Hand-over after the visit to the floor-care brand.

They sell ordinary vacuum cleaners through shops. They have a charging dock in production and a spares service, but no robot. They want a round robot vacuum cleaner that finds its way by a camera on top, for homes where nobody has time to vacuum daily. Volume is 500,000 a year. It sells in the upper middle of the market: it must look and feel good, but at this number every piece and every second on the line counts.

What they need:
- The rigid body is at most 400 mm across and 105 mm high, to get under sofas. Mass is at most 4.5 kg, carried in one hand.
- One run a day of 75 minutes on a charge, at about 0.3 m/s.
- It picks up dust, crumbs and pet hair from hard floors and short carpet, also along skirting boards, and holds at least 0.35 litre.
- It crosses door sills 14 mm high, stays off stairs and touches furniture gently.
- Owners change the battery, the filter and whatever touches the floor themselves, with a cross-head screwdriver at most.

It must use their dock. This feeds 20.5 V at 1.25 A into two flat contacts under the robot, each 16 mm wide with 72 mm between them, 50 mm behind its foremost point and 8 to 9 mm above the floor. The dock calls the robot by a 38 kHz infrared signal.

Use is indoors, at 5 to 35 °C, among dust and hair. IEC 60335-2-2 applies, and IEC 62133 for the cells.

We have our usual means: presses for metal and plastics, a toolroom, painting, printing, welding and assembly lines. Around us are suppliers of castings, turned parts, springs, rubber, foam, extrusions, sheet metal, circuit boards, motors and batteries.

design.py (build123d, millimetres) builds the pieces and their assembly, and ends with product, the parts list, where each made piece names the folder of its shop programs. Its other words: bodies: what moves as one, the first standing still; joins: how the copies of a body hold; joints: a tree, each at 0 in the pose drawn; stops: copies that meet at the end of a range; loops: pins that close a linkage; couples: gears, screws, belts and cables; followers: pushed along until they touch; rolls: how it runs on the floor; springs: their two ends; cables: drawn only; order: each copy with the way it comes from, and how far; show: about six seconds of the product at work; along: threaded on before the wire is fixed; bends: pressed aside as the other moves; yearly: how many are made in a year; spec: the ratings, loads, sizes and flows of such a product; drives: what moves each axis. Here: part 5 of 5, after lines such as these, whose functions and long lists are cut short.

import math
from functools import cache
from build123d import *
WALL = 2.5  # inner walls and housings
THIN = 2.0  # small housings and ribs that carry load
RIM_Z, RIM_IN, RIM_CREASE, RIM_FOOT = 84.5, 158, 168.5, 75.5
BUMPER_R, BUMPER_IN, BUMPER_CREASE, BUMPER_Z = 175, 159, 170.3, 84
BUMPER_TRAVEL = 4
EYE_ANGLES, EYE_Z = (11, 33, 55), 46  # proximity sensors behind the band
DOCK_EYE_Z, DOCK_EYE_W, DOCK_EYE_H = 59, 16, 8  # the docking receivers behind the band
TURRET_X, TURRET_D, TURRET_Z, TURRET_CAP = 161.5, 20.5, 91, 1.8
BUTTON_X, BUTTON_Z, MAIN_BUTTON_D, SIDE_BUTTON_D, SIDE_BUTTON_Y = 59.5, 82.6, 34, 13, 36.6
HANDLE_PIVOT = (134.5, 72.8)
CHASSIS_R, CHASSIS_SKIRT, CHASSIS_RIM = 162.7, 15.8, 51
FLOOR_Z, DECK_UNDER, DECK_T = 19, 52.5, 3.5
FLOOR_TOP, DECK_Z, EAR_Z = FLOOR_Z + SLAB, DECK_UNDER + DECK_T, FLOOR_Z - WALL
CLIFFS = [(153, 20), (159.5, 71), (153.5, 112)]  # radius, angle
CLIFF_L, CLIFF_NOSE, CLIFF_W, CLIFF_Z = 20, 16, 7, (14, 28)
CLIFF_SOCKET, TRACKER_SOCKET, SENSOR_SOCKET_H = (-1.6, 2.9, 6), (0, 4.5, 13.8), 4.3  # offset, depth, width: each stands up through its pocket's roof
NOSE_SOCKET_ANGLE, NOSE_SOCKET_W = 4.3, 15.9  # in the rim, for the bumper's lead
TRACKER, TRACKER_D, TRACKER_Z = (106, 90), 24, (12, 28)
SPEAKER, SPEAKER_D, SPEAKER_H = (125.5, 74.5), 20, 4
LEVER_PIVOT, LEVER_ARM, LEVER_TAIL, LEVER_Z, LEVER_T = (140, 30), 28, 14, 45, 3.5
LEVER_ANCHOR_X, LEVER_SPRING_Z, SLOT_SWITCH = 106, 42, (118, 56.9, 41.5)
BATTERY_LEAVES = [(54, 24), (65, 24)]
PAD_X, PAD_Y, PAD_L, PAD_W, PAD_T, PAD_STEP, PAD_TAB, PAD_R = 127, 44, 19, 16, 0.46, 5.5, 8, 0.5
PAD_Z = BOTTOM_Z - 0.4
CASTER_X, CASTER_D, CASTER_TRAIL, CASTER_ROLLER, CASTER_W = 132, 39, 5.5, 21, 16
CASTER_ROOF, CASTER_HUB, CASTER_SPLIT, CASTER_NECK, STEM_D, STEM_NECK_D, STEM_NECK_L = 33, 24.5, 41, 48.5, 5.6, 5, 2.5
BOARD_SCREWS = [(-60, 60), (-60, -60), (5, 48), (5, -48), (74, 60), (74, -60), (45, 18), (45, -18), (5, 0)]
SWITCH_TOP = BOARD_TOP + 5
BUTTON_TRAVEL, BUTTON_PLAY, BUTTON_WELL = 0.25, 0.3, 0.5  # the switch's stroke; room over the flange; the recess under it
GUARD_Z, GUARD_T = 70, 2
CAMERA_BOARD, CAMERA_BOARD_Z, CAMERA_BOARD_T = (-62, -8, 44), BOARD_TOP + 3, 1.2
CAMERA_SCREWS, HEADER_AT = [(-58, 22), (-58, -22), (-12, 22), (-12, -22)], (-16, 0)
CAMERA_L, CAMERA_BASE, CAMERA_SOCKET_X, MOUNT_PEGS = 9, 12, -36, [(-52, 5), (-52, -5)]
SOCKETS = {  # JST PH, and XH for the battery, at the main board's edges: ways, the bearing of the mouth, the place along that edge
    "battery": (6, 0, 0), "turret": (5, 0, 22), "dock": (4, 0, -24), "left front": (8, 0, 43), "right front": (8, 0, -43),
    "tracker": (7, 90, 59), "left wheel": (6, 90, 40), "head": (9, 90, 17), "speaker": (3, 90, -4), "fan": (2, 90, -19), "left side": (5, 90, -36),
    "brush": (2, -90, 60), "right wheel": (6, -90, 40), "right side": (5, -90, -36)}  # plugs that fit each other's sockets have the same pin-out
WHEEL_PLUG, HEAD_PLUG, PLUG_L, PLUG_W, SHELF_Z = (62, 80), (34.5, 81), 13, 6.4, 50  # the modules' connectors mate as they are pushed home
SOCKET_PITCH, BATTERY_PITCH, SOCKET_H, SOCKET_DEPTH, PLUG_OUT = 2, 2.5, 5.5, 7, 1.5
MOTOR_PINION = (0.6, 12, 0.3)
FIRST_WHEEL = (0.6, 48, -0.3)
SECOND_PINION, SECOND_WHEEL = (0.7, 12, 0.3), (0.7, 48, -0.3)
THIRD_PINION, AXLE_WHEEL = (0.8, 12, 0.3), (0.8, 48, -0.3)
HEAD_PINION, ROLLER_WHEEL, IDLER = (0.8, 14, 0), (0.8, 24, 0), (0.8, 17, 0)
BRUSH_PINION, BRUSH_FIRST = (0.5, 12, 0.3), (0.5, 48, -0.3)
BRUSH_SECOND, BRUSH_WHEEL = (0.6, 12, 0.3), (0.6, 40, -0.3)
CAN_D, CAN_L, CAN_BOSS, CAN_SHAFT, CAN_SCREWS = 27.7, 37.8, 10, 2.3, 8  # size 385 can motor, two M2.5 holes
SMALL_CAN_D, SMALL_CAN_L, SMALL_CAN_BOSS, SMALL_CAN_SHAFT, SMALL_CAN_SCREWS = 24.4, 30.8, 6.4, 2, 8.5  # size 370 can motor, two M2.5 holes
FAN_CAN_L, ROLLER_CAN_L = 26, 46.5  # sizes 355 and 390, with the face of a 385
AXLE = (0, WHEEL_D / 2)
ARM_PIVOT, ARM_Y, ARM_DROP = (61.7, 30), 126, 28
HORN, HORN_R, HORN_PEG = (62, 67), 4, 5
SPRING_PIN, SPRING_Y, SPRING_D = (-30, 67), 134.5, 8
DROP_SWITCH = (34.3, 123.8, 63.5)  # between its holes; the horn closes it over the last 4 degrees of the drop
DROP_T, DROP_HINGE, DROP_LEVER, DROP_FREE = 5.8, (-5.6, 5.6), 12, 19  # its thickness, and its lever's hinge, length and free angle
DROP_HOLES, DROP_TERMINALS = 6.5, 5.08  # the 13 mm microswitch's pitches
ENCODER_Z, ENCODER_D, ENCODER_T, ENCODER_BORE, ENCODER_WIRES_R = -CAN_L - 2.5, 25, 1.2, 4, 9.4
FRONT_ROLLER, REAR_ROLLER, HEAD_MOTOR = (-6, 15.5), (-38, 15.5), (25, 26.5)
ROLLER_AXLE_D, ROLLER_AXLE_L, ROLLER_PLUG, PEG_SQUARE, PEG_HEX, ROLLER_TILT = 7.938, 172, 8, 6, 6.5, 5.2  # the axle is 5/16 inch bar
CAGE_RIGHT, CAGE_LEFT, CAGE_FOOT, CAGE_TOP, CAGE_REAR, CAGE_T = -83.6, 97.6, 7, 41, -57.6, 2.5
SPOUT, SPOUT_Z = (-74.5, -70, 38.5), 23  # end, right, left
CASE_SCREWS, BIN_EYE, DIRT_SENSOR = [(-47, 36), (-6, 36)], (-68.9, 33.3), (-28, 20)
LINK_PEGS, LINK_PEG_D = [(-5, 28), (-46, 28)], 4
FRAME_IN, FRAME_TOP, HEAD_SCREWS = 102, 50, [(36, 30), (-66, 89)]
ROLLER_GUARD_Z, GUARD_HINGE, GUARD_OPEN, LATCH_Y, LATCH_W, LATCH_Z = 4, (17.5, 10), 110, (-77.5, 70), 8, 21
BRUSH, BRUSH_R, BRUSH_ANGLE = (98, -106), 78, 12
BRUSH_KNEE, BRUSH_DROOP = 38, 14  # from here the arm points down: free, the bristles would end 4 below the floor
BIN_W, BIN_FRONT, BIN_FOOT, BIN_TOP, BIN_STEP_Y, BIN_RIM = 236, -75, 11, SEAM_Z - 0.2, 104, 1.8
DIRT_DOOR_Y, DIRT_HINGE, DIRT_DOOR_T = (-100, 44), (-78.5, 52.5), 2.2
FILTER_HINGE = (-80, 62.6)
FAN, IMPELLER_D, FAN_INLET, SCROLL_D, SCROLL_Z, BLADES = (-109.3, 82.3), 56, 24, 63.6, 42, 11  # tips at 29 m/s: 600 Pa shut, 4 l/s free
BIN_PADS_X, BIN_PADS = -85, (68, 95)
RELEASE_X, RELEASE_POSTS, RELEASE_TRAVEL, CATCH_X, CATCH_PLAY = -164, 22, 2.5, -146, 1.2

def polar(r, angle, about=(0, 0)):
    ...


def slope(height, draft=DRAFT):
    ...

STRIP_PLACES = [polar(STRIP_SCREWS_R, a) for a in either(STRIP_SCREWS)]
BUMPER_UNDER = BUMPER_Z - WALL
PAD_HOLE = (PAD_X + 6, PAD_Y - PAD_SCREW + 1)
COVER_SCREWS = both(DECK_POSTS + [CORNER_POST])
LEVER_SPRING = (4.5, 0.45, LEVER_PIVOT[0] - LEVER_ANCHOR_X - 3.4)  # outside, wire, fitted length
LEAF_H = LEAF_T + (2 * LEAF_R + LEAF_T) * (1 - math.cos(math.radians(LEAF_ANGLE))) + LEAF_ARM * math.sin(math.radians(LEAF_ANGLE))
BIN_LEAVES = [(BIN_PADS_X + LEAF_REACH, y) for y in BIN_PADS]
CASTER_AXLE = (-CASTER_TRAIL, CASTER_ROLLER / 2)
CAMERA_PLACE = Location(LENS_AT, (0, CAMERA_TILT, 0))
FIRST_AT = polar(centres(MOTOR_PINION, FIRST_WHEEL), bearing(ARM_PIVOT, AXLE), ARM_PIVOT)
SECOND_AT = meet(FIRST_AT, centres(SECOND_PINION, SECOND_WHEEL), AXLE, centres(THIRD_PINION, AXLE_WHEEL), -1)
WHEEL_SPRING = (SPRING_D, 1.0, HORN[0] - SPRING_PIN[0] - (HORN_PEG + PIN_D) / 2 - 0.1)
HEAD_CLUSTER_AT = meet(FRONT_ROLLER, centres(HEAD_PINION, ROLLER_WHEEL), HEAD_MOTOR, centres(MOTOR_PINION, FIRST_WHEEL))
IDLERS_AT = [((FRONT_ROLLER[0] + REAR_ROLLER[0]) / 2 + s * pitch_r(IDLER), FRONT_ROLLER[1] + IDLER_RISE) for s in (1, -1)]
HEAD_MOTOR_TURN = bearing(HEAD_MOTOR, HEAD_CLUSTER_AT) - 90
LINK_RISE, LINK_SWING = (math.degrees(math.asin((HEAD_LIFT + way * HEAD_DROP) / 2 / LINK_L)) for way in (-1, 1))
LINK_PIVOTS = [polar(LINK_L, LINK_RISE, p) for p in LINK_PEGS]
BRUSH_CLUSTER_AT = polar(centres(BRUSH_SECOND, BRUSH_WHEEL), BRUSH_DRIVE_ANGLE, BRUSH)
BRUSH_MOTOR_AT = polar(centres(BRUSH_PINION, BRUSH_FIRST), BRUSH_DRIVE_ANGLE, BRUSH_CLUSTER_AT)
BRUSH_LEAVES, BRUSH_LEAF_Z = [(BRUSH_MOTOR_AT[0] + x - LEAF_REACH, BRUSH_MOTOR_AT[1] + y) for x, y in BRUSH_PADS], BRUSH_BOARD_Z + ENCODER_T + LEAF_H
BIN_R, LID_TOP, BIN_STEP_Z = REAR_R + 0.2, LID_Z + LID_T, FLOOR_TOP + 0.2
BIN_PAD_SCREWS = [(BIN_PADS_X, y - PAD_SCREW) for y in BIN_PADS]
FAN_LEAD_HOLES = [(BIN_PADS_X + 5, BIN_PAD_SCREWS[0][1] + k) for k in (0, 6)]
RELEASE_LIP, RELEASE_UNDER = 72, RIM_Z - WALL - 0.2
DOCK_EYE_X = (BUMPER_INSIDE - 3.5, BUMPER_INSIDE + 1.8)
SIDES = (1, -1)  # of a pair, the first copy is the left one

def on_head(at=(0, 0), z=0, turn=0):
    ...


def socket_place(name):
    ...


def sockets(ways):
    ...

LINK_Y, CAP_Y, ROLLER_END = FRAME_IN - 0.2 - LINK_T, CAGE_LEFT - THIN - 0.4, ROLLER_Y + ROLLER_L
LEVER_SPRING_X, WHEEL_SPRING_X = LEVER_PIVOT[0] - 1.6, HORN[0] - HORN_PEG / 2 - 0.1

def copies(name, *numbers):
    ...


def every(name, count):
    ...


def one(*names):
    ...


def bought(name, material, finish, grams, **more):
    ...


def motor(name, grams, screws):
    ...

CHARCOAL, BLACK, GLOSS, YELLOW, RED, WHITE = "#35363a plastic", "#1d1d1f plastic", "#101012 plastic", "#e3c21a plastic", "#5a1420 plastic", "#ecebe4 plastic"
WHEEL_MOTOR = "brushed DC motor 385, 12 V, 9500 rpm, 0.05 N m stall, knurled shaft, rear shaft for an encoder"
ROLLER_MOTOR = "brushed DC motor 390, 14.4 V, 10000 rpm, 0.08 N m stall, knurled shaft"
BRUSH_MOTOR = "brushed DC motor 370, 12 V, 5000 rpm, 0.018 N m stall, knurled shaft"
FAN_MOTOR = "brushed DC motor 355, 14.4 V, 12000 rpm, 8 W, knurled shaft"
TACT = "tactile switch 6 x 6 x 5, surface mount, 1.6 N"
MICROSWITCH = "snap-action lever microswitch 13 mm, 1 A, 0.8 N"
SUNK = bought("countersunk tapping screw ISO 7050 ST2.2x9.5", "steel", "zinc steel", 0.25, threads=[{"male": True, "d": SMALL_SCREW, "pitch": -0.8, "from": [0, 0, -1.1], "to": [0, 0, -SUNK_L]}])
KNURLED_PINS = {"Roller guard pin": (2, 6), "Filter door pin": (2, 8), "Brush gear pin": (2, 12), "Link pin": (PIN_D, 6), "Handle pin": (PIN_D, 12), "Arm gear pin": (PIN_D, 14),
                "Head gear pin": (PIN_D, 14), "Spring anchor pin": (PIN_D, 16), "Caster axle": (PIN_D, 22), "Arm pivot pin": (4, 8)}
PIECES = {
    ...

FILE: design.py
    **{name: bought(f"knurled pin {d} x {length}, hardened, straight knurl at one end", "steel", "steel", round(0.00616 * d * d * length, 2)) for name, (d, length) in KNURLED_PINS.items()},
    "Arm screw": SUNK,
    "Gear cover screw": SUNK,
    "Strip screw": SUNK,
    "Axle bush": bought("sintered bronze bush 8 x 12 x 8", "sintered bronze SINT-A50, oil-soaked", "bronze, brass-coloured", 3.3),
    "Wheel motor": motor(WHEEL_MOTOR, 74, CAN_SCREWS),
    "Wheel motor shaft": bought(WHEEL_MOTOR, "steel", "steel", 1.8),
    "Roller motor": motor(ROLLER_MOTOR, 96, CAN_SCREWS),
    "Roller motor shaft": bought(ROLLER_MOTOR, "steel", "steel", 1.9),
    "Brush motor": motor(BRUSH_MOTOR, 50, SMALL_CAN_SCREWS),
    "Brush motor shaft": bought(BRUSH_MOTOR, "steel", "steel", 0.9),
    "Fan motor": motor(FAN_MOTOR, 54, CAN_SCREWS),
    "Fan motor shaft": bought(FAN_MOTOR, "steel", "steel", 1.2),
    "Encoder magnet": bought("encoder magnet disc 13 x 2.5, 8 poles, bonded ferrite", "ferrite", "dark grey", 1.2),
    "Battery pack": bought("lithium-ion battery pack 14.4 V 3.4 Ah, with protection circuit and thermistor", "ABS", "#1f9a48 plastic", 270),
    "Cliff sensor": bought("infrared reflective cliff sensor 20 x 7 with JST SH socket, 3.3 V", "PC", GLOSS, 2.5),
    "Proximity sensor": bought("infrared time-of-flight distance sensor 18 x 10, range 100 mm, pulse output, 3.3 V", "PC", GLOSS, 2),
    "Floor tracker": bought("optical flow sensor module 24 x 16 with JST PH socket, 3.3 V", "PC", GLOSS, 8),
    "Beacon receiver": bought("infrared receiver 38 kHz, 3.3 V", "epoxy", GLOSS, 0.4),
    "Docking receiver pair": bought("pair of infrared receivers 38 kHz in a baffled holder, 3.3 V", "PC", BLACK, 1),
    "Bumper socket": bought("JST PH 6-way wire-to-wire socket with keyed plug, 2 A a way", "pa6", WHITE, 1.2),
    "Bumper switch": bought("slotted optical switch, 4 mm gap, 3.3 V", "PC", BLACK, 1),
    "Dirt sensor": bought("piezo disc sensor 20 mm", "brass", "brass", 0.9),
    "Bin-full sensor": bought("infrared through-beam sensor, one of a pair, 3.3 V", "PC", BLACK, 0.4),
    "Wheel-drop switch": bought(MICROSWITCH, "pbt", BLACK, 0.52),
    "Wheel-drop switch lever": bought(MICROSWITCH, "stainless steel", "steel", 0.13),
    "Button switch": bought(TACT, "pa6", BLACK, 0.25),
    "Button switch plunger": bought(TACT, "pom", "grey plastic", 0.034),
    "Speaker": bought("miniature speaker 20 mm, 8 ohm, 0.5 W", "steel", "zinc steel", 2.5),
    "Camera": bought("VGA camera module with wide-angle lens, 12 x 12 x 9, 3.3 V", "PC", GLOSS, 2),
    "Two-way socket": bought("JST PH 2-way side-entry socket with keyed plug, 2 A", "pa6", WHITE, 0.4),
    "Battery socket": bought("JST XH 6-way side-entry socket with keyed plug, 3 A a way", "pa6", WHITE, 1.2),
    "Three-way socket": bought("JST PH 3-way side-entry socket with keyed plug, 2 A a way", "pa6", WHITE, 0.5),
    "Four-way socket": bought("JST PH 4-way side-entry socket with keyed plug, 2 A a way", "pa6", WHITE, 0.65),
    "Five-way socket": bought("JST PH 5-way side-entry socket with keyed plug, 2 A a way", "pa6", WHITE, 0.8),
    "Six-way socket": bought("JST PH 6-way side-entry socket with keyed plug, 2 A a way", "pa6", WHITE, 0.9),
    "Seven-way socket": bought("JST PH 7-way side-entry socket with keyed plug, 2 A a way", "pa6", WHITE, 1.05),
    "Eight-way socket": bought("JST PH 8-way side-entry socket with keyed plug, 2 A a way", "pa6", WHITE, 1.2),
    "Nine-way socket": bought("JST PH 9-way side-entry socket with keyed plug, 2 A a way", "pa6", WHITE, 1.35),
    "Module socket": bought("blind-mate socket 2 x 4, 2 mm pitch, snap-in, 3 A a way", "pa6", BLACK, 0.8),
    **dict.fromkeys(("Wheel module plug", "Head module plug"), bought("blind-mate plug 2 x 4, 2 mm pitch, snap-in, 3 A a way", "pa6", BLACK, 0.9)),
    "Board connector": bought("Hirose DF12 board-to-board pair 2 x 5, 0.5 mm pitch, 3 mm stack", "pa6", BLACK, 0.1),
    "Filter": bought("pleated HEPA filter element 106 x 54 x 11", "paper", WHITE, 15),
    "Bristle tuft": bought("tuft of nylon bristles, 36 long", "nylon", "#b9b2a4 plastic", 0.15, flexible=True),
}

X, Y, Z = [1, 0, 0], [0, 1, 0], [0, 0, 1]
NAMES = {1: "left", -1: "right"}


def minus(way):
    return [-v for v in way]


def hinge(name, on, at, axis, moves=None, **more):
    return {"name": name, "type": "hinge", "on": on, "moves": moves or name, "at": list(at), "axis": axis, **more}


def slide(name, on, at, axis, span, **more):
    return {"name": name, "type": "slide", "on": on, "moves": name, "at": list(at), "axis": axis, "range": span, **more}


def stop(joint, at, *between):
    return {"joint": joint, "at": at, "between": list(between)}


def mesh(follows, drive, gear, driver, *between):
    return {"follows": follows, "drive": drive, "ratio": -driver[1] / gear[1], "between": list(between)}


def at_y(point, y):
    return point[0], y, point[1]


def put(names, way=Z, travel=40, **more):
    return {"put": [names] if isinstance(names, str) else names, "from": way, "travel": travel, **more}


def start(names):
    return {"put": [names] if isinstance(names, str) else names}


def group(name, *steps):
    return {"group": name, "steps": list(steps)}


def pressed(names, into):
    return [[name, into, "press"] for name in names]


SOCKET_NAMES = {ways: f"{word}-way socket" for ways, word in enumerate(("Two", "Three", "Four", "Five", "Six", "Seven", "Eight", "Nine"), 2)}
CONNECTORS = [c for ways, name in SOCKET_NAMES.items() for c in every(name, len(sockets(ways)))] + one("Battery socket", "Board connector")
BODIES = {
    "chassis": one("Chassis"),
    "bumper": one("Bumper", "Sensor band", "Bumper strip", "Beacon receiver", "Docking receiver pair", "Turret lens", "Turret cap") + every("Strip screw", len(STRIP_PLACES)) + every("Turret screw", 2),
    "handle": one("Handle") + every("Handle pin", 2),
    "main button": one("Main button", "Button buffer", "Button switch plunger"),
    "caster": one("Caster fork", "Caster axle"),
    "caster roller": one("Caster roller"),
    **{f"link {k}": [f"Head link-{k}", f"Link pin-{k}"] for k in range(1, 5)},
    "head": one("Roller cage", "Dirt sensor", "Head gear case", "Head gear cover", "Roller motor") + every("Head gear pin", 3)
    + [c for name in ("Bin-full sensor", "Gear case screw", "Gear cover screw", "Roller motor screw", "Bearing cap") for c in every(name, 2)],
    "roller motor": one("Roller motor shaft", "Head pinion"),
    "head cluster": one("Head cluster gear"),
    "front idler": ["Idler gear-1"],
    "rear idler": ["Idler gear-2"],
    "front roller": one("Front roller gear", "Square drive hub", "Roller tube", "Roller core", "Roller axle", "Idle hub"),
    "rear roller": one("Rear roller gear", "Hexagon drive hub") + [f"{name}-2" for name in ("Roller tube", "Roller core", "Roller axle", "Idle hub")],
    "roller guard": one("Roller guard") + every("Roller guard pin", 2) + every("Guard latch", 2),
    "brush motor": one("Brush motor shaft", "Brush pinion"),
    "brush cluster": one("Brush cluster gear"),
    "side brush": one("Brush gear", "Brush hub", "Brush screw") + every("Brush arm", 3) + every("Bristle tuft", 3),
    "bin": one("Bin", "Bin lid", "Filter", "Filter seal", "Fan cover", "Fan scroll", "Fan motor", "Release spring") + every("Bin lid screw", 4)
    + [c for name in ("Filter door pin", "Scroll screw", "Fan motor screw", "Bin contact pad", "Bin pad screw") for c in every(name, 2)],
    "fan": one("Fan motor shaft", "Impeller"),
    "dirt door": one("Dirt door", "Dirt door seal", "Spout seal"),
    "filter door": one("Filter door", "Filter door seal"),
    "bin release": one("Bin release") + every("Release washer", 2) + every("Release screw", 2),
}
BIN_OUT = {"bin release": RELEASE_TRAVEL, "bin": 110}
HEAD_RANGE = [LINK_RISE - LINK_SWING, LINK_RISE + LINK_SWING]
JOINTS = [
    slide("bumper", "chassis", (BUMPER_R, 0, EYE_Z), minus(X), [0, BUMPER_TRAVEL]),  # it floats, and also gives 40 degrees to either side
    hinge("handle", "chassis", at_y(HANDLE_PIVOT, 0), Y, range=[0, 90], holds_by="hand"),
    slide("main button", "chassis", (BUTTON_X, 0, SWITCH_TOP), minus(Z), [0, BUTTON_TRAVEL], holds_by=one("Button switch plunger", "Button switch")),  # each switch's dome returns its button
    hinge("caster", "chassis", (CASTER_X, 0, CASTER_ROOF), Z),
    hinge("caster roller", "caster", (CASTER_X + CASTER_AXLE[0], 0, CASTER_AXLE[1]), Y),
    hinge("head lift", "chassis", at_y(LINK_PIVOTS[0], FRAME_IN), Y, "link 1", range=HEAD_RANGE, lifted=True, holds_by="load"),  # the floor carries it
    hinge("head", "link 1", at_y(LINK_PEGS[0], LINK_Y), Y),
    *[hinge(f"link {k}", "chassis", at_y(LINK_PIVOTS[(k - 1) // 2], SIDES[(k - 1) % 2] * FRAME_IN), Y) for k in (2, 3, 4)],
    *[hinge(name, "head", at_y(at, CAGE_RIGHT), Y) for name, at in (("front roller", FRONT_ROLLER), ("rear roller", REAR_ROLLER), ("head cluster", HEAD_CLUSTER_AT),
                                                                  ("roller motor", HEAD_MOTOR), ("front idler", IDLERS_AT[0]), ("rear idler", IDLERS_AT[1]))],
    hinge("roller guard", "head", at_y(GUARD_HINGE, 0), minus(Y), range=[0, GUARD_OPEN], lifted=True, holds_by=one("Guard latch", "Roller cage")),
    *[hinge(name, "chassis", (*at, FLOOR_Z), Z) for name, at in (("side brush", BRUSH), ("brush cluster", BRUSH_CLUSTER_AT), ("brush motor", BRUSH_MOTOR_AT))],
    slide("bin", "chassis", (BIN_FRONT, 0, FLOOR_TOP), minus(X), [0, BIN_OUT["bin"]], comes_out=True, after={"bin release": RELEASE_TRAVEL}, holds_by=one("Bin release", "Inner cover")),
    slide("bin release", "bin", (RELEASE_X, 0, RIM_Z), minus(Z), [0, RELEASE_TRAVEL]),
    hinge("fan", "bin", (*FAN, SCROLL_Z), Z),
    hinge("dirt door", "bin", at_y(DIRT_HINGE, 0), minus(Y), range=[0, 90], after=BIN_OUT, holds_by=one("Dirt door seal", "Bin")),
    hinge("filter door", "bin", at_y(FILTER_HINGE, 0), Y, range=[0, 90], after=BIN_OUT, holds_by=one("Filter door seal", "Bin lid")),
]
STOPS = [
    stop("bumper", 0, "Bumper-1", "Inner cover-1"), stop("bumper", BUMPER_TRAVEL, "Bumper-1", "Chassis-1"),
    stop("handle", 0, "Handle-1", "Inner cover-1"), stop("handle", 90, "Handle-1", "Inner cover-1"),
    stop("head lift", HEAD_RANGE[0], "Head link-1", "Head frame-1"), stop("head lift", HEAD_RANGE[1], "Roller cage-1", "Chassis-1"),
    stop("roller guard", 0, "Roller guard-1", "Roller cage-1"), stop("roller guard", GUARD_OPEN, "Roller guard-1", "Roller cage-1"),
    stop("bin", 0, "Bin-1", "Chassis-1"), stop("bin release", 0, "Release washer-1", "Bin lid-1"), stop("bin release", RELEASE_TRAVEL, "Bin release-1", "Bin-1"),
    stop("dirt door", 0, "Dirt door-1", "Bin-1"), stop("dirt door", 90, "Dirt door-1", "Bin lid-1"),
    stop("filter door", 0, "Filter door-1", "Bin lid-1"), stop("filter door", 90, "Filter door-1", "Bin lid-1"),
]
COUPLES = [
    mesh("head cluster", "front roller", HEAD_PINION, ROLLER_WHEEL, *one("Head cluster gear", "Front roller gear")),
    mesh("roller motor", "head cluster", MOTOR_PINION, FIRST_WHEEL, *one("Head pinion", "Head cluster gear")),
    mesh("front idler", "front roller", IDLER, ROLLER_WHEEL, *one("Idler gear", "Front roller gear")),
    mesh("rear idler", "front idler", IDLER, IDLER, "Idler gear-2", "Idler gear-1"),
    mesh("rear roller", "rear idler", ROLLER_WHEEL, IDLER, "Rear roller gear-1", "Idler gear-2"),
    mesh("brush cluster", "side brush", BRUSH_SECOND, BRUSH_WHEEL, *one("Brush cluster gear", "Brush gear")),
    mesh("brush motor", "brush cluster", BRUSH_PINION, BRUSH_FIRST, *one("Brush pinion", "Brush cluster gear")),
]
DRIVES = [  # the motors' lasting torque, and that at the current limit or resettable fuse, through 92% a stage
    {"joint": "front roller", "by": one("Roller motor", "Roller motor shaft"), "rated": 0.06, "peak": 0.14, "speed": 7800},
    {"joint": "side brush", "by": one("Brush motor", "Brush motor shaft"), "rated": 0.03, "peak": 0.1, "speed": 2100},
    {"joint": "fan", "by": one("Fan motor", "Fan motor shaft"), "rated": 0.006, "peak": 0.02, "speed": 60000},
]
SPRINGS = [{"copy": "Release spring-1", "from": ["bin", [RELEASE_X, 0, LID_TOP]], "to": ["bin release", [RELEASE_X, 0, RELEASE_UNDER]]}]
FOLLOWERS = []
JOINS = [
    *pressed(every("Cliff sensor", 6) + one("Floor tracker"), "Chassis-1"),  # a push fit for assembly; the bottom plate keeps them in
    ["Speaker-1", "Chassis-1", "glue"], ["Caster stem-1", "Chassis-1", "snap"],
    *[[c, "Main board-1", "solder"] for c in every("Button switch", 3) + CONNECTORS],
    ["Camera mount-1", "Camera board-1", "glue"], ["Camera-1", "Camera mount-1", "glue"],
    ["Panel-1", "Inner cover-1", "glue"], ["Camera window-1", "Panel-1", "glue"], ["Camera shroud-1", "Panel-1", "glue"], ["Top plate-1", "Inner cover-1", "snap"],
    *pressed(every("Handle pin", 2), "Handle-1"), *pressed(one("Main button", "Button switch plunger"), "Button buffer-1"),
    ["Sensor band-1", "Bumper-1", "glue"], ["Beacon receiver-1", "Bumper-1", "glue"], ["Docking receiver pair-1", "Bumper-1", "glue"], ["Turret cap-1", "Turret lens-1", "glue"],
    ["Caster axle-1", "Caster fork-1", "press"],
    *[[f"Link pin-{k}", f"Head link-{k}", "press"] for k in range(1, 5)], *pressed(every("Head gear pin", 3), "Head gear case-1"), ["Head pinion-1", "Roller motor shaft-1", "press"],
    ["Spout seal-1", "Dirt door-1", "glue"], ["Dirt sensor-1", "Roller cage-1", "glue"], *[[c, "Roller cage-1", "glue"] for c in every("Bin-full sensor", 2)],
    *pressed(every("Roller guard pin", 2), "Roller guard-1"), *[[c, "Roller guard-1", "weld"] for c in every("Guard latch", 2)],  # ultrasonically, in their slots
    *[join for k, hub in ((1, "Square drive hub-1"), (2, "Hexagon drive hub-1")) for into in ("Roller axle", "Roller tube") for join in pressed([hub, f"Idle hub-{k}"], f"{into}-{k}")],
    ["Brush gear pin-1", "Brush gear case-1", "press"], ["Brush pinion-1", "Brush motor shaft-1", "press"],
    *[[f"Brush arm-{k}", f"Bristle tuft-{k}", "glue"] for k in (1, 2, 3)], *pressed(every("Brush arm", 3), "Brush hub-1"),
    ["Impeller-1", "Fan motor shaft-1", "press"], ["Fan cover-1", "Bin lid-1", "glue"], *pressed(every("Filter door pin", 2), "Bin lid-1"),
    ["Filter seal-1", "Bin lid-1", "press"],  # only the squeezed foam grips, and the filter pulls out by its tab
    *[[*one(f"{name} seal", name), "glue"] for name in ("Dirt door", "Filter", "Filter door")],
    *[[c, "Chassis-1", "snap"] for c in every("Module socket", 3)], ["Head module plug-1", "Head frame-1", "snap"], ["Brush board-1", "Brush motor-1", "solder"],
]
WHEEL_MODULES = []

for k, side in enumerate(SIDES, 1):
    s, S, out, y = NAMES[side], NAMES[side].title(), [0, side, 0], side * ARM_Y
    arm, cover, housing = one(f"{S} arm", f"{S} arm cover", f"{S} wheel housing")
    own = lambda *names: [f"{name}-{k}" for name in names]
    pins, motor_screws, arm_screws = copies("Arm gear pin", k, k + 2), copies("Wheel motor screw", k, k + 2), copies("Arm screw", k, k + 2, k + 4)
    BODIES.update({
        f"{s} arm": [arm, cover, *pins, *motor_screws, *arm_screws, *own("Arm pivot pin", "Axle bush", "Wheel motor", "Encoder board")],
        f"{s} wheel": own("Axle gear", "Wheel hub", "Tyre", "Wheel screw"), f"{s} second gear": own("Second cluster gear"), f"{s} first gear": own("First cluster gear"),
        f"{s} motor": own("Wheel motor shaft", "Wheel pinion", "Encoder magnet"), f"{s} drop switch": own("Wheel-drop switch lever"),
        f"{s} lever": one(f"{S} lever"), f"{s} button": [f"Side button-{k}", f"Button buffer-{k + 1}", f"Button switch plunger-{k + 1}"]})
    JOINTS += [
        hinge(f"{s} arm", "chassis", at_y(ARM_PIVOT, y), minus(Y), range=[0, ARM_DROP], lifted=True),
        *[hinge(f"{s} {name}", f"{s} arm", at_y(at, y), Y) for name, at in (("wheel", AXLE), ("second gear", SECOND_AT), ("first gear", FIRST_AT), ("motor", ARM_PIVOT))],
        hinge(f"{s} drop switch", "chassis", (DROP_SWITCH[0] + DROP_HINGE[1], side * (DROP_SWITCH[1] + DROP_HINGE[0]), DROP_SWITCH[2]), [0, 0, side], range=[0, DROP_FREE - 1]),
        hinge(f"{s} lever", "chassis", (LEVER_PIVOT[0], side * LEVER_PIVOT[1], LEVER_Z), [0, 0, side], range=[0, 10]),
        slide(f"{s} button", "chassis", (BUTTON_X, side * SIDE_BUTTON_Y, SWITCH_TOP), minus(Z), [0, BUTTON_TRAVEL], holds_by=[f"Button switch plunger-{k + 1}", f"Button switch-{k + 1}"])]
    STOPS += [stop(f"{s} arm", 0, cover, housing), stop(f"{s} arm", ARM_DROP, cover, housing)]
    COUPLES += [mesh(f"{s} second gear", f"{s} wheel", THIRD_PINION, AXLE_WHEEL, *own("Second cluster gear", "Axle gear")),
                mesh(f"{s} first gear", f"{s} second gear", SECOND_PINION, SECOND_WHEEL, *own("First cluster gear", "Second cluster gear")),
                mesh(f"{s} motor", f"{s} first gear", MOTOR_PINION, FIRST_WHEEL, *own("Wheel pinion", "First cluster gear"))]
    DRIVES.append({"joint": f"{s} wheel", "by": own("Wheel motor", "Wheel motor shaft"), "rated": 0.4, "peak": 0.84, "speed": 780})
    tail = side * (LEVER_PIVOT[1] - LEVER_TAIL)
    SPRINGS += [{"copy": f"Wheel spring-{k}", "from": [f"{s} arm", [WHEEL_SPRING_X, side * SPRING_Y, HORN[1]]], "to": ["chassis", [WHEEL_SPRING_X - WHEEL_SPRING[2], side * SPRING_Y, HORN[1]]]},
                {"copy": f"Lever spring-{k}", "from": [f"{s} lever", [LEVER_SPRING_X, tail, LEVER_SPRING_Z]], "to": ["chassis", [LEVER_SPRING_X - LEVER_SPRING[2], tail, LEVER_SPRING_Z]]}]
    FOLLOWERS += [{"joint": f"{s} lever", "between": one(f"{S} lever", "Bumper"), "toward": -1}, {"joint": f"{s} drop switch", "between": [f"Wheel-drop switch lever-{k}", arm], "toward": -1}]
    JOINS += [*pressed(pins + own("Axle bush"), arm), *pressed(own("Arm pivot pin"), cover), *pressed(own("Wheel pinion", "Encoder magnet"), f"Wheel motor shaft-{k}"),
              *pressed(own("Spring anchor pin"), housing), [*own("Wheel module plug"), housing, "snap"], [*own("Tyre", "Wheel hub"), "press"], [*own("Encoder board", "Wheel motor"), "solder"],
              *pressed([f"Side button-{k}", f"Button switch plunger-{k + 1}"], f"Button buffer-{k + 1}")]
    WHEEL_MODULES += [
        group(f"{s} wheel", start(own("Wheel hub")), put(own("Tyre"), out, 25)),
        group(f"{s} motor", start(own("Wheel motor", "Wheel motor shaft")), put(own("Wheel pinion"), out, 15), put(own("Encoder board"), minus(out), 15), put(own("Encoder magnet"), minus(out), 15)),
        group(f"{s} arm", start(arm), put(pins + own("Axle bush"), out, 25), put(f"@{s} motor", minus(out), 20), put(motor_screws, out, 25), put(own("Axle gear"), out, 35),
              put(own("First cluster gear"), out, 20), put(own("Second cluster gear"), out, 20), put(own("Wheel spring"), out, 20), put(cover, out, 15), put(arm_screws, out, 15),
              put(f"@{s} wheel", minus(out), 20), put(own("Wheel screw"), minus(out), 20)),
        group(f"{s} wheel module", start(housing), put(own("Wheel module plug"), Z, 30), put(own("Wheel-drop switch", "Wheel-drop switch lever"), minus(Z), 60),
              put(copies("Wheel-drop switch screw", k, k + 2), minus(Z), 60), put(f"@{s} arm", minus(Z), 70), put(own("Arm pivot pin", "Spring anchor pin"), out, 25),
              put(f"{S} saddle cap-1", minus(Z), 20), put(copies("Saddle cap screw", k, k + 2), minus(Z), 20))]

ROLLERS = [group(f"roller {k}", start(f"Roller axle-{k}"), put(hub, minus(Y), 15), put(f"Roller core-{k}", Y, 180), put(f"Roller tube-{k}", Y, 190), put(f"Idle hub-{k}", Y, 25), put(f"Bearing cap-{k}", Y, 15))
           for k, hub in ((1, "Square drive hub-1"), (2, "Hexagon drive hub-1"))]
ORDER = [
    *WHEEL_MODULES, *ROLLERS,
    group("roller motor", start(one("Roller motor", "Roller motor shaft")), put("Head pinion-1", minus(Y), 15)),
    group("roller guard", start("Roller guard-1"), put(every("Guard latch", 2), Z, 25)),
    group("head", start("Roller cage-1"), put("Bin-full sensor-1", Y, 10), put("Bin-full sensor-2", minus(Y), 10), put("Dirt sensor-1", Z, 10),
          put("Head gear case-1", minus(Y), 20), put(every("Gear case screw", 2) + every("Head gear pin", 3), minus(Y), 25), put("@roller motor", Y, 25), put(every("Roller motor screw", 2), minus(Y), 25),
          *[put(gear, minus(Y), 25) for gear in one("Front roller gear", "Rear roller gear", "Idler gear") + ["Idler gear-2", "Head cluster gear-1", "Head gear cover-1"]],
          put(every("Gear cover screw", 2), minus(Y), 15), put(copies("Head link", 1, 3), Y, 10), put(copies("Head link", 2, 4), minus(Y), 10), put("Head frame-1", minus(Z), 45), put("Head module plug-1", Z, 15),
          put(copies("Link pin", 1, 3), Y, 12), put(copies("Link pin", 2, 4), minus(Y), 12),
          *[{"put": [f"@roller {k}"], "turn": {"at": [at[0], CAGE_RIGHT + THIN + 0.7, at[1] - 2], "axis": minus(X), "angle": ROLLER_TILT}, "path": [[0, *polar(6.6, -ROLLER_TILT)], [0, 0, -45]]}
            for k, at in ((1, FRONT_ROLLER), (2, REAR_ROLLER))],
          put("@roller guard", minus(Z), 25), put("Roller guard pin-1", minus(Y), 12), put("Roller guard pin-2", Y, 12)),
    group("brush motor", start("Brush gear case lid-1"), put(one("Brush motor", "Brush motor shaft"), Z, 15), put(every("Brush motor screw", 2) + one("Brush pinion"), minus(Z), 15), put("Brush board-1", Z, 10)),
    group("brush drive", start("Brush gear case-1"), put(one("Brush gear pin", "Brush gear"), Z, 30), put("Brush cluster gear-1", Z, 20), put("@brush motor", Z, 15), put(every("Brush lid screw", 2), Z, 45)),
    *[group(f"brush arm {k}", start(f"Brush arm-{k}"), put(f"Bristle tuft-{k}", [*polar(1, BRUSH_ANGLE + 120 * (k - 1)), -slope(1, BRUSH_DROOP)], 12)) for k in (1, 2, 3)],
    group("side brush", start("Brush hub-1"), put([f"@brush arm {k}" for k in (1, 2, 3)], Z, 15)),
    group("caster", start("Caster fork-1"), put("Caster stem-1", minus(Z), 45), put("Caster roller-1", minus(Z), 25), put("Caster axle-1", Y, 35)),
    group("fan", start("Fan scroll-1"), put(one("Fan motor", "Fan motor shaft"), minus(Z), 20), put(every("Fan motor screw", 2), Z, 20), put("Impeller-1", Z, 20)),
    group("filter", start("Filter-1"), put("Filter seal-1", Z, 15)),
    group("filter door", start("Filter door-1"), put("Filter door seal-1", minus(Z), 10)),
    group("dirt door", start("Dirt door-1"), put(one("Dirt door seal", "Spout seal"), X, 10)),
    group("bin lid", start("Bin lid-1"), put("@fan", minus(Z), 25), put(every("Scroll screw", 2), minus(Z), 40), put(every("Bin contact pad", 2) + ["@filter"] + one("Fan cover", "Release spring"), Z, 25),
          put(every("Bin pad screw", 2), Z, 15), put("@filter door", Z, 15), {"put": ["Filter door pin-1"], "path": [[0, 9, 0], [0, 0, 15]]}, put("Filter door pin-2", minus(Y), 12),
          put("Bin release-1", Z, 35), put(every("Release washer", 2), minus(Z), 20), put(every("Release screw", 2), minus(Z), 20)),
    group("bin", start("Bin-1"), put("@dirt door", Z, 60), put("@bin lid", Z, 60), put(every("Bin lid screw", 4), Z, 35)),
    group("bumper", start("Bumper-1"), put("Sensor band-1", X, 190), put("Beacon receiver-1", minus(Z), 15), put("Docking receiver pair-1", minus(X), 15),
          put("Turret lens-1", Z, 15), put(every("Turret screw", 2), minus(Z), 75), put("Turret cap-1", Z, 10)),
    group("inner cover", start("Inner cover-1"), put(every("Fan contact", 2) + every("Brush contact", 2), minus(Z), 30),
          put(every("Fan contact screw", 2) + every("Brush contact screw", 2), minus(Z), 30), put(one("Left guard", "Right guard"), Z, 80),
          put(every("Guard screw", 6), minus(Z), 70)),
    group("panel", start("Panel-1"), put("Camera window-1", Z, 15), put("Camera shroud-1", minus(Z), 15)),
    group("camera board", start("Camera board-1"), put("Camera mount-1", Z, 15), put("Camera-1", [1, 0, 1], 20)),
    group("main board", start("Main board-1"), put(CONNECTORS, Z, 15),
          *[put([f"Button switch-{k}", f"Button switch plunger-{k}"], Z, 15) for k in (1, 2, 3)], put(every("Button buffer", 3), Z, 15)),
    start("Chassis-1"),
    put(every("Cliff sensor", 6) + one("Floor tracker") + every("Charging pad", 2), minus(Z), 25), put(every("Module socket", 3), minus(Z), 50), put(every("Pad screw", 2), minus(Z), 20),
    put(every("Battery contact", 4), minus(Z), 50), put(every("Battery contact screw", 4), minus(Z), 50),
    put(every("Proximity sensor", 6) + every("Bumper switch", 2) + one("Speaker", "Bumper socket"), Z, 35), put(every("Switch screw", 2), Z, 35), put(one("Left lever", "Right lever"), Z, 35), put(every("Lever spring", 2), Z, 35),
    put("@main board", Z, 25), put("Camera spacer-1", Z, 25), put("@camera board", Z, 25), put(every("Camera board screw", len(CAMERA_SCREWS)), Z, 25),
    put("Board guard-1", Z, 25), put(every("Board screw", len(BOARD_SCREWS)), Z, 25),
    put("@bin", minus(X), 110),
    put("@inner cover", Z, 80), put(every("Cover screw", len(COVER_SCREWS) + 2), Z, 40), put("Handle-1", Z, 25),
    put("Handle pin-1", Y, 45), put("Handle pin-2", minus(Y), 45),
    put(one("Main button") + every("Side button", 2), Z, 30), put("@panel", Z, 25),
    put("@bumper", Z, 80), put("Bumper strip-1", minus(Z), 20), put(every("Strip screw", len(STRIP_PLACES)), minus(Z), 20),
    put("@brush drive", minus(Z), 60), put(every("Brush module screw", 2), minus(Z), 25),
    put(["@left wheel module", "@right wheel module"], minus(Z), 75), put(every("Wheel module screw", 6), minus(Z), 30),
    put("@head", minus(Z), 45), put(every("Head screw", 4), minus(Z), 30), put("@caster", minus(Z), 45),
    put("Bottom plate-1", minus(Z), 30), put("Battery pack-1", minus(Z), 50), put("Battery door-1", minus(Z), 20), put(every("Bottom screw", 6), minus(Z), 25),
    put("@side brush", minus(Z), 20), put("Brush screw-1", minus(Z), 15),
    put("Top plate-1", Z, 25),
]


def wire(d, colour, *route):
    """Points along the way; a body's name in between says what carries the points after it."""
    body, points = "chassis", []
    for item in route:
        if isinstance(item, str):
            body = item
        else:
            points.append((body, Vector(item)))
    ends = [points[0], *points, points[-1]]
    way = lambda a, b, c: sum(((q - p).normalized() for p, q in ((a, b), (b, c)) if q != p), Vector()).normalized()
    return {"d": d, "finish": f"{colour} plastic", "through": [[on, [round(v, 2) for v in p], [round(v, 2) for v in way(a, p, c)]] for (_, a), (on, p), (_, c) in zip(ends, points, ends[2:])]}


def plug(name, offset=0):
    """Where a lead leaves its plug; the offset runs along +x at the sides and along +y at the front."""
    across_plug = offset * {0: 1, 90: -1, -90: 1}[SOCKETS[name][1]]
    return [tuple((socket_place(name) * Pos(PLUG_OUT + k, across_plug, SOCKET_H / 2)).position) for k in (0, 2)]


def hand(side, *points):
    return [(x, side * y, z) for x, y, z in points]


def down_the_well(y):
    """Between the battery's well and the handle's recess."""
    return [(92, y, 61), (97.6, y, 56), (99.5, y, 48)]


def into_cliff(k):
    r, a = CLIFFS[k]
    return [(*polar(r + CLIFF_SOCKET[0], a), CLIFF_Z[1] + SENSOR_SOCKET_H + up) for up in (4, 0)]


def into_eye(angle, z):
    return [(*polar(CHASSIS_R - back, angle), z) for back in (8.5, 6)]


def under_plug(at, dx, dy):
    """Where a lead leaves a module's plug."""
    return [(at[0] + dx, at[1] + dy, SHELF_Z - WALL - 2), (at[0] + dx - 0.6, at[1] + dy - 0.6, SHELF_Z - WALL - 5)]


def terminals(place, d, z):
    return [tuple((place * Pos(s * 0.33 * d, 0, z)).position) for s in (1, -1)]


def service_loop(*points):
    """Slack that lies on the board's guard: the inner cover is held 120 above the chassis while the lead is plugged in."""
    return [(x, y, GUARD_Z + GUARD_T + 1.2) for x, y in points]


ROLLER_TERMINALS = sorted(terminals(on_head(HEAD_MOTOR, 0, HEAD_MOTOR_TURN), CAN_D, -ROLLER_CAN_L - 5), key=lambda p: -p[2])
FAN_TERMINALS = terminals(Pos(*FAN, SCROLL_Z), CAN_D, -FAN_CAN_L - 0.9)
TO_DROP_SWITCH = [(55.5, 83.5, 44), (51.5, 90, 44.5), (50, 101, 50), (47, 109.5, 57), (41, 112, 62), (30, 114, 66), (25.5, 118, 66)]
TO_SPEAKER = [(-2, 78, 60), (9, 88, 58.5), (30, 91, 58.5), (66, 91, 58.5), (80, 91, 58.5), (90, 84, 57), (100, 78, 47), (113, 74.5, 34)]
PAD_TAB_TOP, BIN_TAB_UNDER = PAD_Z + PAD_STEP + PAD_T, BIN_TOP - PAD_STEP - PAD_T
CABLES = [
    wire(2, "black", *plug("turret"), (92, 21, 61), (97.6, 18, 56), (100.5, 12, 50), (110, 7, 48), (135, 7.5, 48), (147, 10.5, 47.5), (*polar(CHASSIS_R - 9, NOSE_SOCKET_ANGLE), 47.5)),
    wire(1.4, "black", (*polar(CHASSIS_R + 2, NOSE_SOCKET_ANGLE + 1), 47.5), (165.4, 19, 52), (164.6, 27, 62), (164.6, 24, 70), "bumper", (166, 12, 71), (165.5, 3, 73), (162.5, 0.3, 78), (TURRET_X, 0, BUMPER_UNDER)),
    wire(1.4, "black", (*polar(CHASSIS_R + 2, NOSE_SOCKET_ANGLE - 1), 47.5), (166, 12, 51.5), (166.5, 18, 57), "bumper", (168.5, 14, DOCK_EYE_Z + 1), (DOCK_EYE_X[0] + 1.5, DOCK_EYE_W / 2, DOCK_EYE_Z)),
    wire(1.4, "black", *plug("dock", -1), *down_the_well(-25), (103, -29, 36), (114, -37.5, 29), (128, -36, 28), *hand(-1, (*PAD_HOLE, 22), (*PAD_HOLE, PAD_TAB_TOP))),
    wire(1.4, "red", *plug("dock", 1), *down_the_well(-22.5), (100.5, -16, 37), (100.5, 0, 31), (101, 20, 29), (113, 37, 28), (128, 36, 28), (*PAD_HOLE, 22), (*PAD_HOLE, PAD_TAB_TOP)),
    wire(2, "grey", *plug("tracker"), (63, 73, 62), (75, 77, 59.5), (85, 84, 54), (98, 89, 47), (*TRACKER, 38), (*TRACKER, TRACKER_Z[1] + SENSOR_SOCKET_H)),
    wire(1.2, "red", *plug("fan", -1), (-19, 73, 67), *service_loop((-15, 68), (0, 58), (34, 46), (42, 51), (35, 57), (0, 62), (-30, 64), (-42, 68)), (-54, 69.5, 69.3), (BIN_LEAVES[0][0] + 3, BIN_PADS[0], BIN_TOP + LEAF_H - 0.9)),
    wire(1.2, "black", *plug("fan", 1), (-16, 73.5, 67), *service_loop((-11, 69.5), (2, 65), (34, 60), (42, 66), (34, 72), (20, 69), (0, 71), (-20, 80)), (-36, 88, 70), (-55, 90, 69.3), (BIN_LEAVES[1][0] + 3, BIN_PADS[1] - 2, BIN_TOP + LEAF_H - 0.9)),
    wire(1.2, "red", "bin", (*FAN_LEAD_HOLES[0], BIN_TAB_UNDER), (*FAN_LEAD_HOLES[0], 48), (-90, 57, 30), (-108, 62, 18), (-117, 71, 15.1), FAN_TERMINALS[1]),
    wire(1.2, "black", "bin", (BIN_PADS_X + 5, BIN_PAD_SCREWS[1][1], BIN_TAB_UNDER), (-80, 76, 59.4), (-80, 66, 60), (*FAN_LEAD_HOLES[1], 57), (*FAN_LEAD_HOLES[1], 48), (-83, 66, 28), (-91, 79, 15.6), FAN_TERMINALS[0]),
    wire(1.2, "red", *plug("brush", 1), (60, -73, 67), *service_loop((56, -68), (46, -54), (10, -36), (2, -41), (10, -47), (40, -58), (52, -72)), (72, -76, 69), (88, -76, 67), (BRUSH_LEAVES[0][0] - 3, BRUSH_LEAVES[0][1], BRUSH_LEAF_Z - 0.9)),
    wire(1.2, "black", *plug("brush", -1), (57, -73.5, 67), *service_loop((50, -68), (38, -61), (4, -53), (-4, -59), (4, -65), (30, -68), (52, -76)), (72, -82, 70), (88, -87, 67), (BRUSH_LEAVES[1][0] - 3, BRUSH_LEAVES[1][1], BRUSH_LEAF_Z - 0.9)),
    wire(3, "black", *plug("head"), (20, 75, 63.5), (25, 80, 66), (31.5, 81, 64.5), (*HEAD_PLUG, DECK_Z + 2)),
    wire(1.4, "red", *under_plug(HEAD_PLUG, 1, -3), (33, 68, 37), (29, 52, 31), "head", (26, 25, 36), (24, -10, 36), ROLLER_TERMINALS[0]),
    wire(1.4, "black", *under_plug(HEAD_PLUG, 1, -1), (33, 71, 35), (29, 54, 27), "head", (26, 25, 31), (26, -10, 21), ROLLER_TERMINALS[1]),
    wire(1, "red", *under_plug(HEAD_PLUG, -1, -3), (26, 72, 35), "head", (9, 58, 37), (-9, 44, 41), (-17, 35, 41.7), (DIRT_SENSOR[0] + 3, DIRT_SENSOR[1] + 5, CAGE_TOP + 0.9)),
    wire(1, "black", *under_plug(HEAD_PLUG, -1, -1), (26, 75, 35), "head", (9, 61, 37), (-9, 47, 41), (-20, 38, 41.7), (DIRT_SENSOR[0], DIRT_SENSOR[1] + 8.7, CAGE_TOP + 0.7)),
    wire(1.2, "white", *under_plug(HEAD_PLUG, -1, 1), (26, 78, 35), "head", (9, 66, 37), (-9, 56, 41), (-20, 50, 41.7), (-38, 35, 41.7), (-48, 0, 41.7), (-54, -55, 41.7), (-62, -70, 41.9),
         (BIN_EYE[0], SPOUT[1] - 2, BIN_EYE[1] + 4)),
    wire(1.2, "white", *under_plug(HEAD_PLUG, -1, 3), (26, 81, 35), "head", (9, 71, 37), (-9, 63, 41), (-20, 61, 41.7), (-50, 60, 41.7), (-61, 56, 41.5), (-67, 50, 36), (BIN_EYE[0], SPOUT[2] + 3.5, BIN_EYE[1])),
    wire(0.3, "orange", tuple((CAMERA_PLACE * Pos(CAMERA_BASE / 2, 0, 1.2 - CAMERA_L)).position), (-42, 0, 64), (CAMERA_SOCKET_X - 1, 0, CAMERA_BOARD_Z + CAMERA_BOARD_T + 0.2)),
]
for side in SIDES:
    s, front = NAMES[side], SOCKETS["left front"][2]
    from_front = lambda offset: [*plug(f"{s} front", side * offset), *hand(side, *down_the_well(front + offset))]
    (inner_x, leaf_y), (outer_x, _) = BATTERY_LEAVES
    CABLES += [
        wire(1.6, "red" if side > 0 else "black", *plug("battery", side * 4), *hand(side, (87.5, 8, 60.5), (89.5, 12, 56.5), (87.5, 15, 51.5), (80, 21, 50), (73, 25, 50.6), (outer_x + 2.7, leaf_y + 2.5, DECK_UNDER - 1.1))),
        wire(1.2, "yellow", *plug("battery", side * 1), *hand(side, (88.5, 5, 61), (91.3, 10.5, 57), (90.2, 15.5, 51.2), (84, 25, 49.6), (70, 32, 50), (59, 32, 50.6), (inner_x + 1, leaf_y + 3.3, DECK_UNDER - 0.9))),
        wire(1.6, "grey", *from_front(-6), *hand(side, (108, 37, 40), (135, 37.5, 40), (145, 32.5, 42), *into_eye(EYE_ANGLES[0], 43))),
        wire(1.6, "grey", *from_front(-3), *hand(side, (108, 41, 38), (130, 46, 37), (140, 50.5, 36.5), *into_cliff(0))),
        wire(1.6, "grey", *from_front(0), *hand(side, (108, 45, 40), (126, 49.5, 39), (133, 58, 39), (130.5, 72, 41), *into_eye(EYE_ANGLES[1] - 2.5, 43))),
        wire(1.6, "grey", *from_front(3), *hand(side, (105, 50, 43), (SLOT_SWITCH[0] - 3.5, SLOT_SWITCH[1] - 2.5, SLOT_SWITCH[2] + 1))),
        wire(1.6, "grey", *plug(f"{s} front", side * 6), *hand(side, (90.5, 53, 62.5), (93.5, 63, 63), (93, 78, 62), (91, 100, 55), (86.5, 117, 47), *into_eye(EYE_ANGLES[2], EYE_Z))),
        wire(2.4, "black", *plug(f"{s} wheel"), *hand(side, (43, 74.5, 63), (51, 79, 65.5), (58.5, 80, 64), (*WHEEL_PLUG, DECK_Z + 2))),
        wire(1.8, "red", *hand(side, (WHEEL_PLUG[0] + 3, WHEEL_PLUG[1] - 1, SHELF_Z - WALL - 2), (62.5, 76.5, 38), (55, 75.5, 31)), f"{s} arm",
             *hand(side, (52, 79, 27.5), (ARM_PIVOT[0] - 8.8, ARM_Y + ENCODER_Z - ENCODER_T - 1.2, ARM_PIVOT[1] - 3.2))),
        wire(1.8, "black", *hand(side, (WHEEL_PLUG[0], WHEEL_PLUG[1] - 1, SHELF_Z - WALL - 2), (59, 77, 41), (52, 76, 37)), f"{s} arm",
             *hand(side, (50.5, 79.5, 33), (ARM_PIVOT[0] - 9.2, ARM_Y + ENCODER_Z - ENCODER_T - 1.2, ARM_PIVOT[1] + 2))),
        *[wire(1.1, colour, *hand(side, (WHEEL_PLUG[0] - 3, WHEEL_PLUG[1] + pin, SHELF_Z - WALL - 2), *[(x - back, y, z + back) for x, y, z in TO_DROP_SWITCH], (DROP_SWITCH[0] - 5, DROP_SWITCH[1] - terminal, DROP_SWITCH[2])))
          for colour, pin, back, terminal in (("white", 1, 0, DROP_TERMINALS), ("black", -1, 1.2, 0))],
        wire(1, "red" if side > 0 else "black", *plug("speaker", side * SOCKET_PITCH), *[(x + side, y - 0.7 * side, z) for x, y, z in TO_SPEAKER], (SPEAKER[0] - 5.5, SPEAKER[1] - 3 * side, FLOOR_TOP + 2.8)),
        wire(1.6, "grey", *plug(f"{s} side", 3), *hand(side, (-36, 88, 60), (-45, 108, 60), (-46.5, 135, 60), (-41, 147.5, 59), (-20, 150, 56), (20, 150, 50), (44, 149.3, 41), *into_cliff(1))),
        wire(1.6, "grey", *plug(f"{s} side", 0), *hand(side, (-40, 88, 60), (-50, 110, 60), (-55, 131, 57), (-57.3, 141.5, 45), *into_cliff(2))),
    ]

product = {
    "name": "Robot vacuum cleaner",
    "yearly": 500000,
    "pieces": PIECES,
    "bodies": BODIES,
    "joins": JOINS,
    "joints": JOINTS,
    "stops": STOPS,
    "loops": [{"between": [f"link {k}", "head"], "at": list(at_y(LINK_PEGS[(k - 1) // 2], SIDES[(k - 1) % 2] * LINK_Y)), "axis": Y} for k in (2, 3, 4)],
    "couples": COUPLES,
    "followers": FOLLOWERS,
    "springs": SPRINGS,
    "bends": [[latch, "Roller cage-1"] for latch in every("Guard latch", 2)] + [[f"Fan contact-{k}", f"Bin contact pad-{k}"] for k in (1, 2)] + [one("Spout seal", "Roller cage"), one("Dirt door seal", "Bin"), one("Filter door seal", "Bin lid")],
    "rolls": {"along": X, "wheels": [["left wheel", "Tyre-1"], ["right wheel", "Tyre-2"], ["caster roller", "Caster roller-1"]]},
    "drives": DRIVES,
    # Rails. VBAT: the pack, 14.4 V, 6 A at most, as the rollers give way to the wheels, on two 3 A ways a pole and fused at 7 A; the other two leads are its thermistor and identity.
    # Mean over a run: wheels 2 x 0.2, rollers 0.6, fan 0.55, side brush 0.1, boards and sensors 0.25: 1.9 A, or 105 minutes.
    # VDOCK: 20.5 V, 1.25 A from the charging pads to the BQ24610 charger (16.8 V, 1 A), which needs no controller and wakes a pack that has cut off.
    # +5V: step-down converter, 1 A, fed by pack or dock, for the camera board and the speaker's amplifier. +3V3: regulator, 0.3 A, for controller, gyro, lights and sensors.
    # Every motor has a shunt that the controller reads: it backs off on carpet, and reverses or stops what has jammed.
    # Wheel motors: a DRV8870 bridge each, limited to 1.8 A; motor, Hall encoder and wheel-drop switch share a blind-mate connector and a wheel plug.
    # Roller motor: a third bridge, limited to 2.1 A, above its fuse's trip current, and to 1.3 A while a wheel takes more than 1.4 A; it shares the head's connector and plug with the dirt sensor and the bin-full pair.
    # Side brush (0.3 A) and fan (0.7 A): low-side switches; each is fed through two leaf contacts. Rollers, brush and fan also have a resettable fuse.
    # No motor has a brake, and there is no emergency stop: the main button pauses, and a dropped wheel stops the drives.
    # Front plugs: front cliff sensor, three proximity sensors and bumper switch of that side. Side plugs: two cliff sensors.
    # Each kind of lead has its own number of ways: 2 fan and brush, 3 speaker, 4 dock, 5 side sensors and turret, 6 wheels, 7 tracker, 8 front sensors, 9 head.
    # Cliff sensors and floor tracker have sockets of their own; the bumper's receivers plug into the socket in the chassis's nose. The camera's flat lead goes to the camera board.
    # The leads of pads and leaves end in ring tags, which pass the chassis's holes and go under the screws
    "cables": CABLES,
    "order": ORDER,
    "show": [{"move": {"main button": BUTTON_TRAVEL}, "seconds": 0.2}, {"move": {"main button": 0}, "seconds": 0.2},
             {"move": {"roll": 450, "side brush": 1800, "front roller": 2880, "fan": 7200}, "seconds": 3, "steady": True},
             {"move": {"bumper": BUMPER_TRAVEL}, "seconds": 0.3},
             {"move": {"bumper": 0, "roll": 300, "caster": 180, "side brush": 2520, "front roller": 4320, "fan": 10800}, "seconds": 1.2},
             {"move": {"handle": 90}, "seconds": 0.8}, {"move": {"handle": 0}, "seconds": 0.5}],
    "spec": {"size": [350, 354, 91], "grams": 3900, "volts": 14.4, "watts": 28, "run_hours": 1.25,
             "flows": [{"of": "air", "in": [(FRONT_ROLLER[0] + REAR_ROLLER[0]) / 2, 0, 30], "out": [FAN[0], -20, 35], "bore": 6},  # from the rollers to the filter
                       {"of": "air", "in": [FAN[0], -20, 60.5], "out": [-141, 90, 31], "bore": 3}]},  # from the filter through the fan to the grille
}
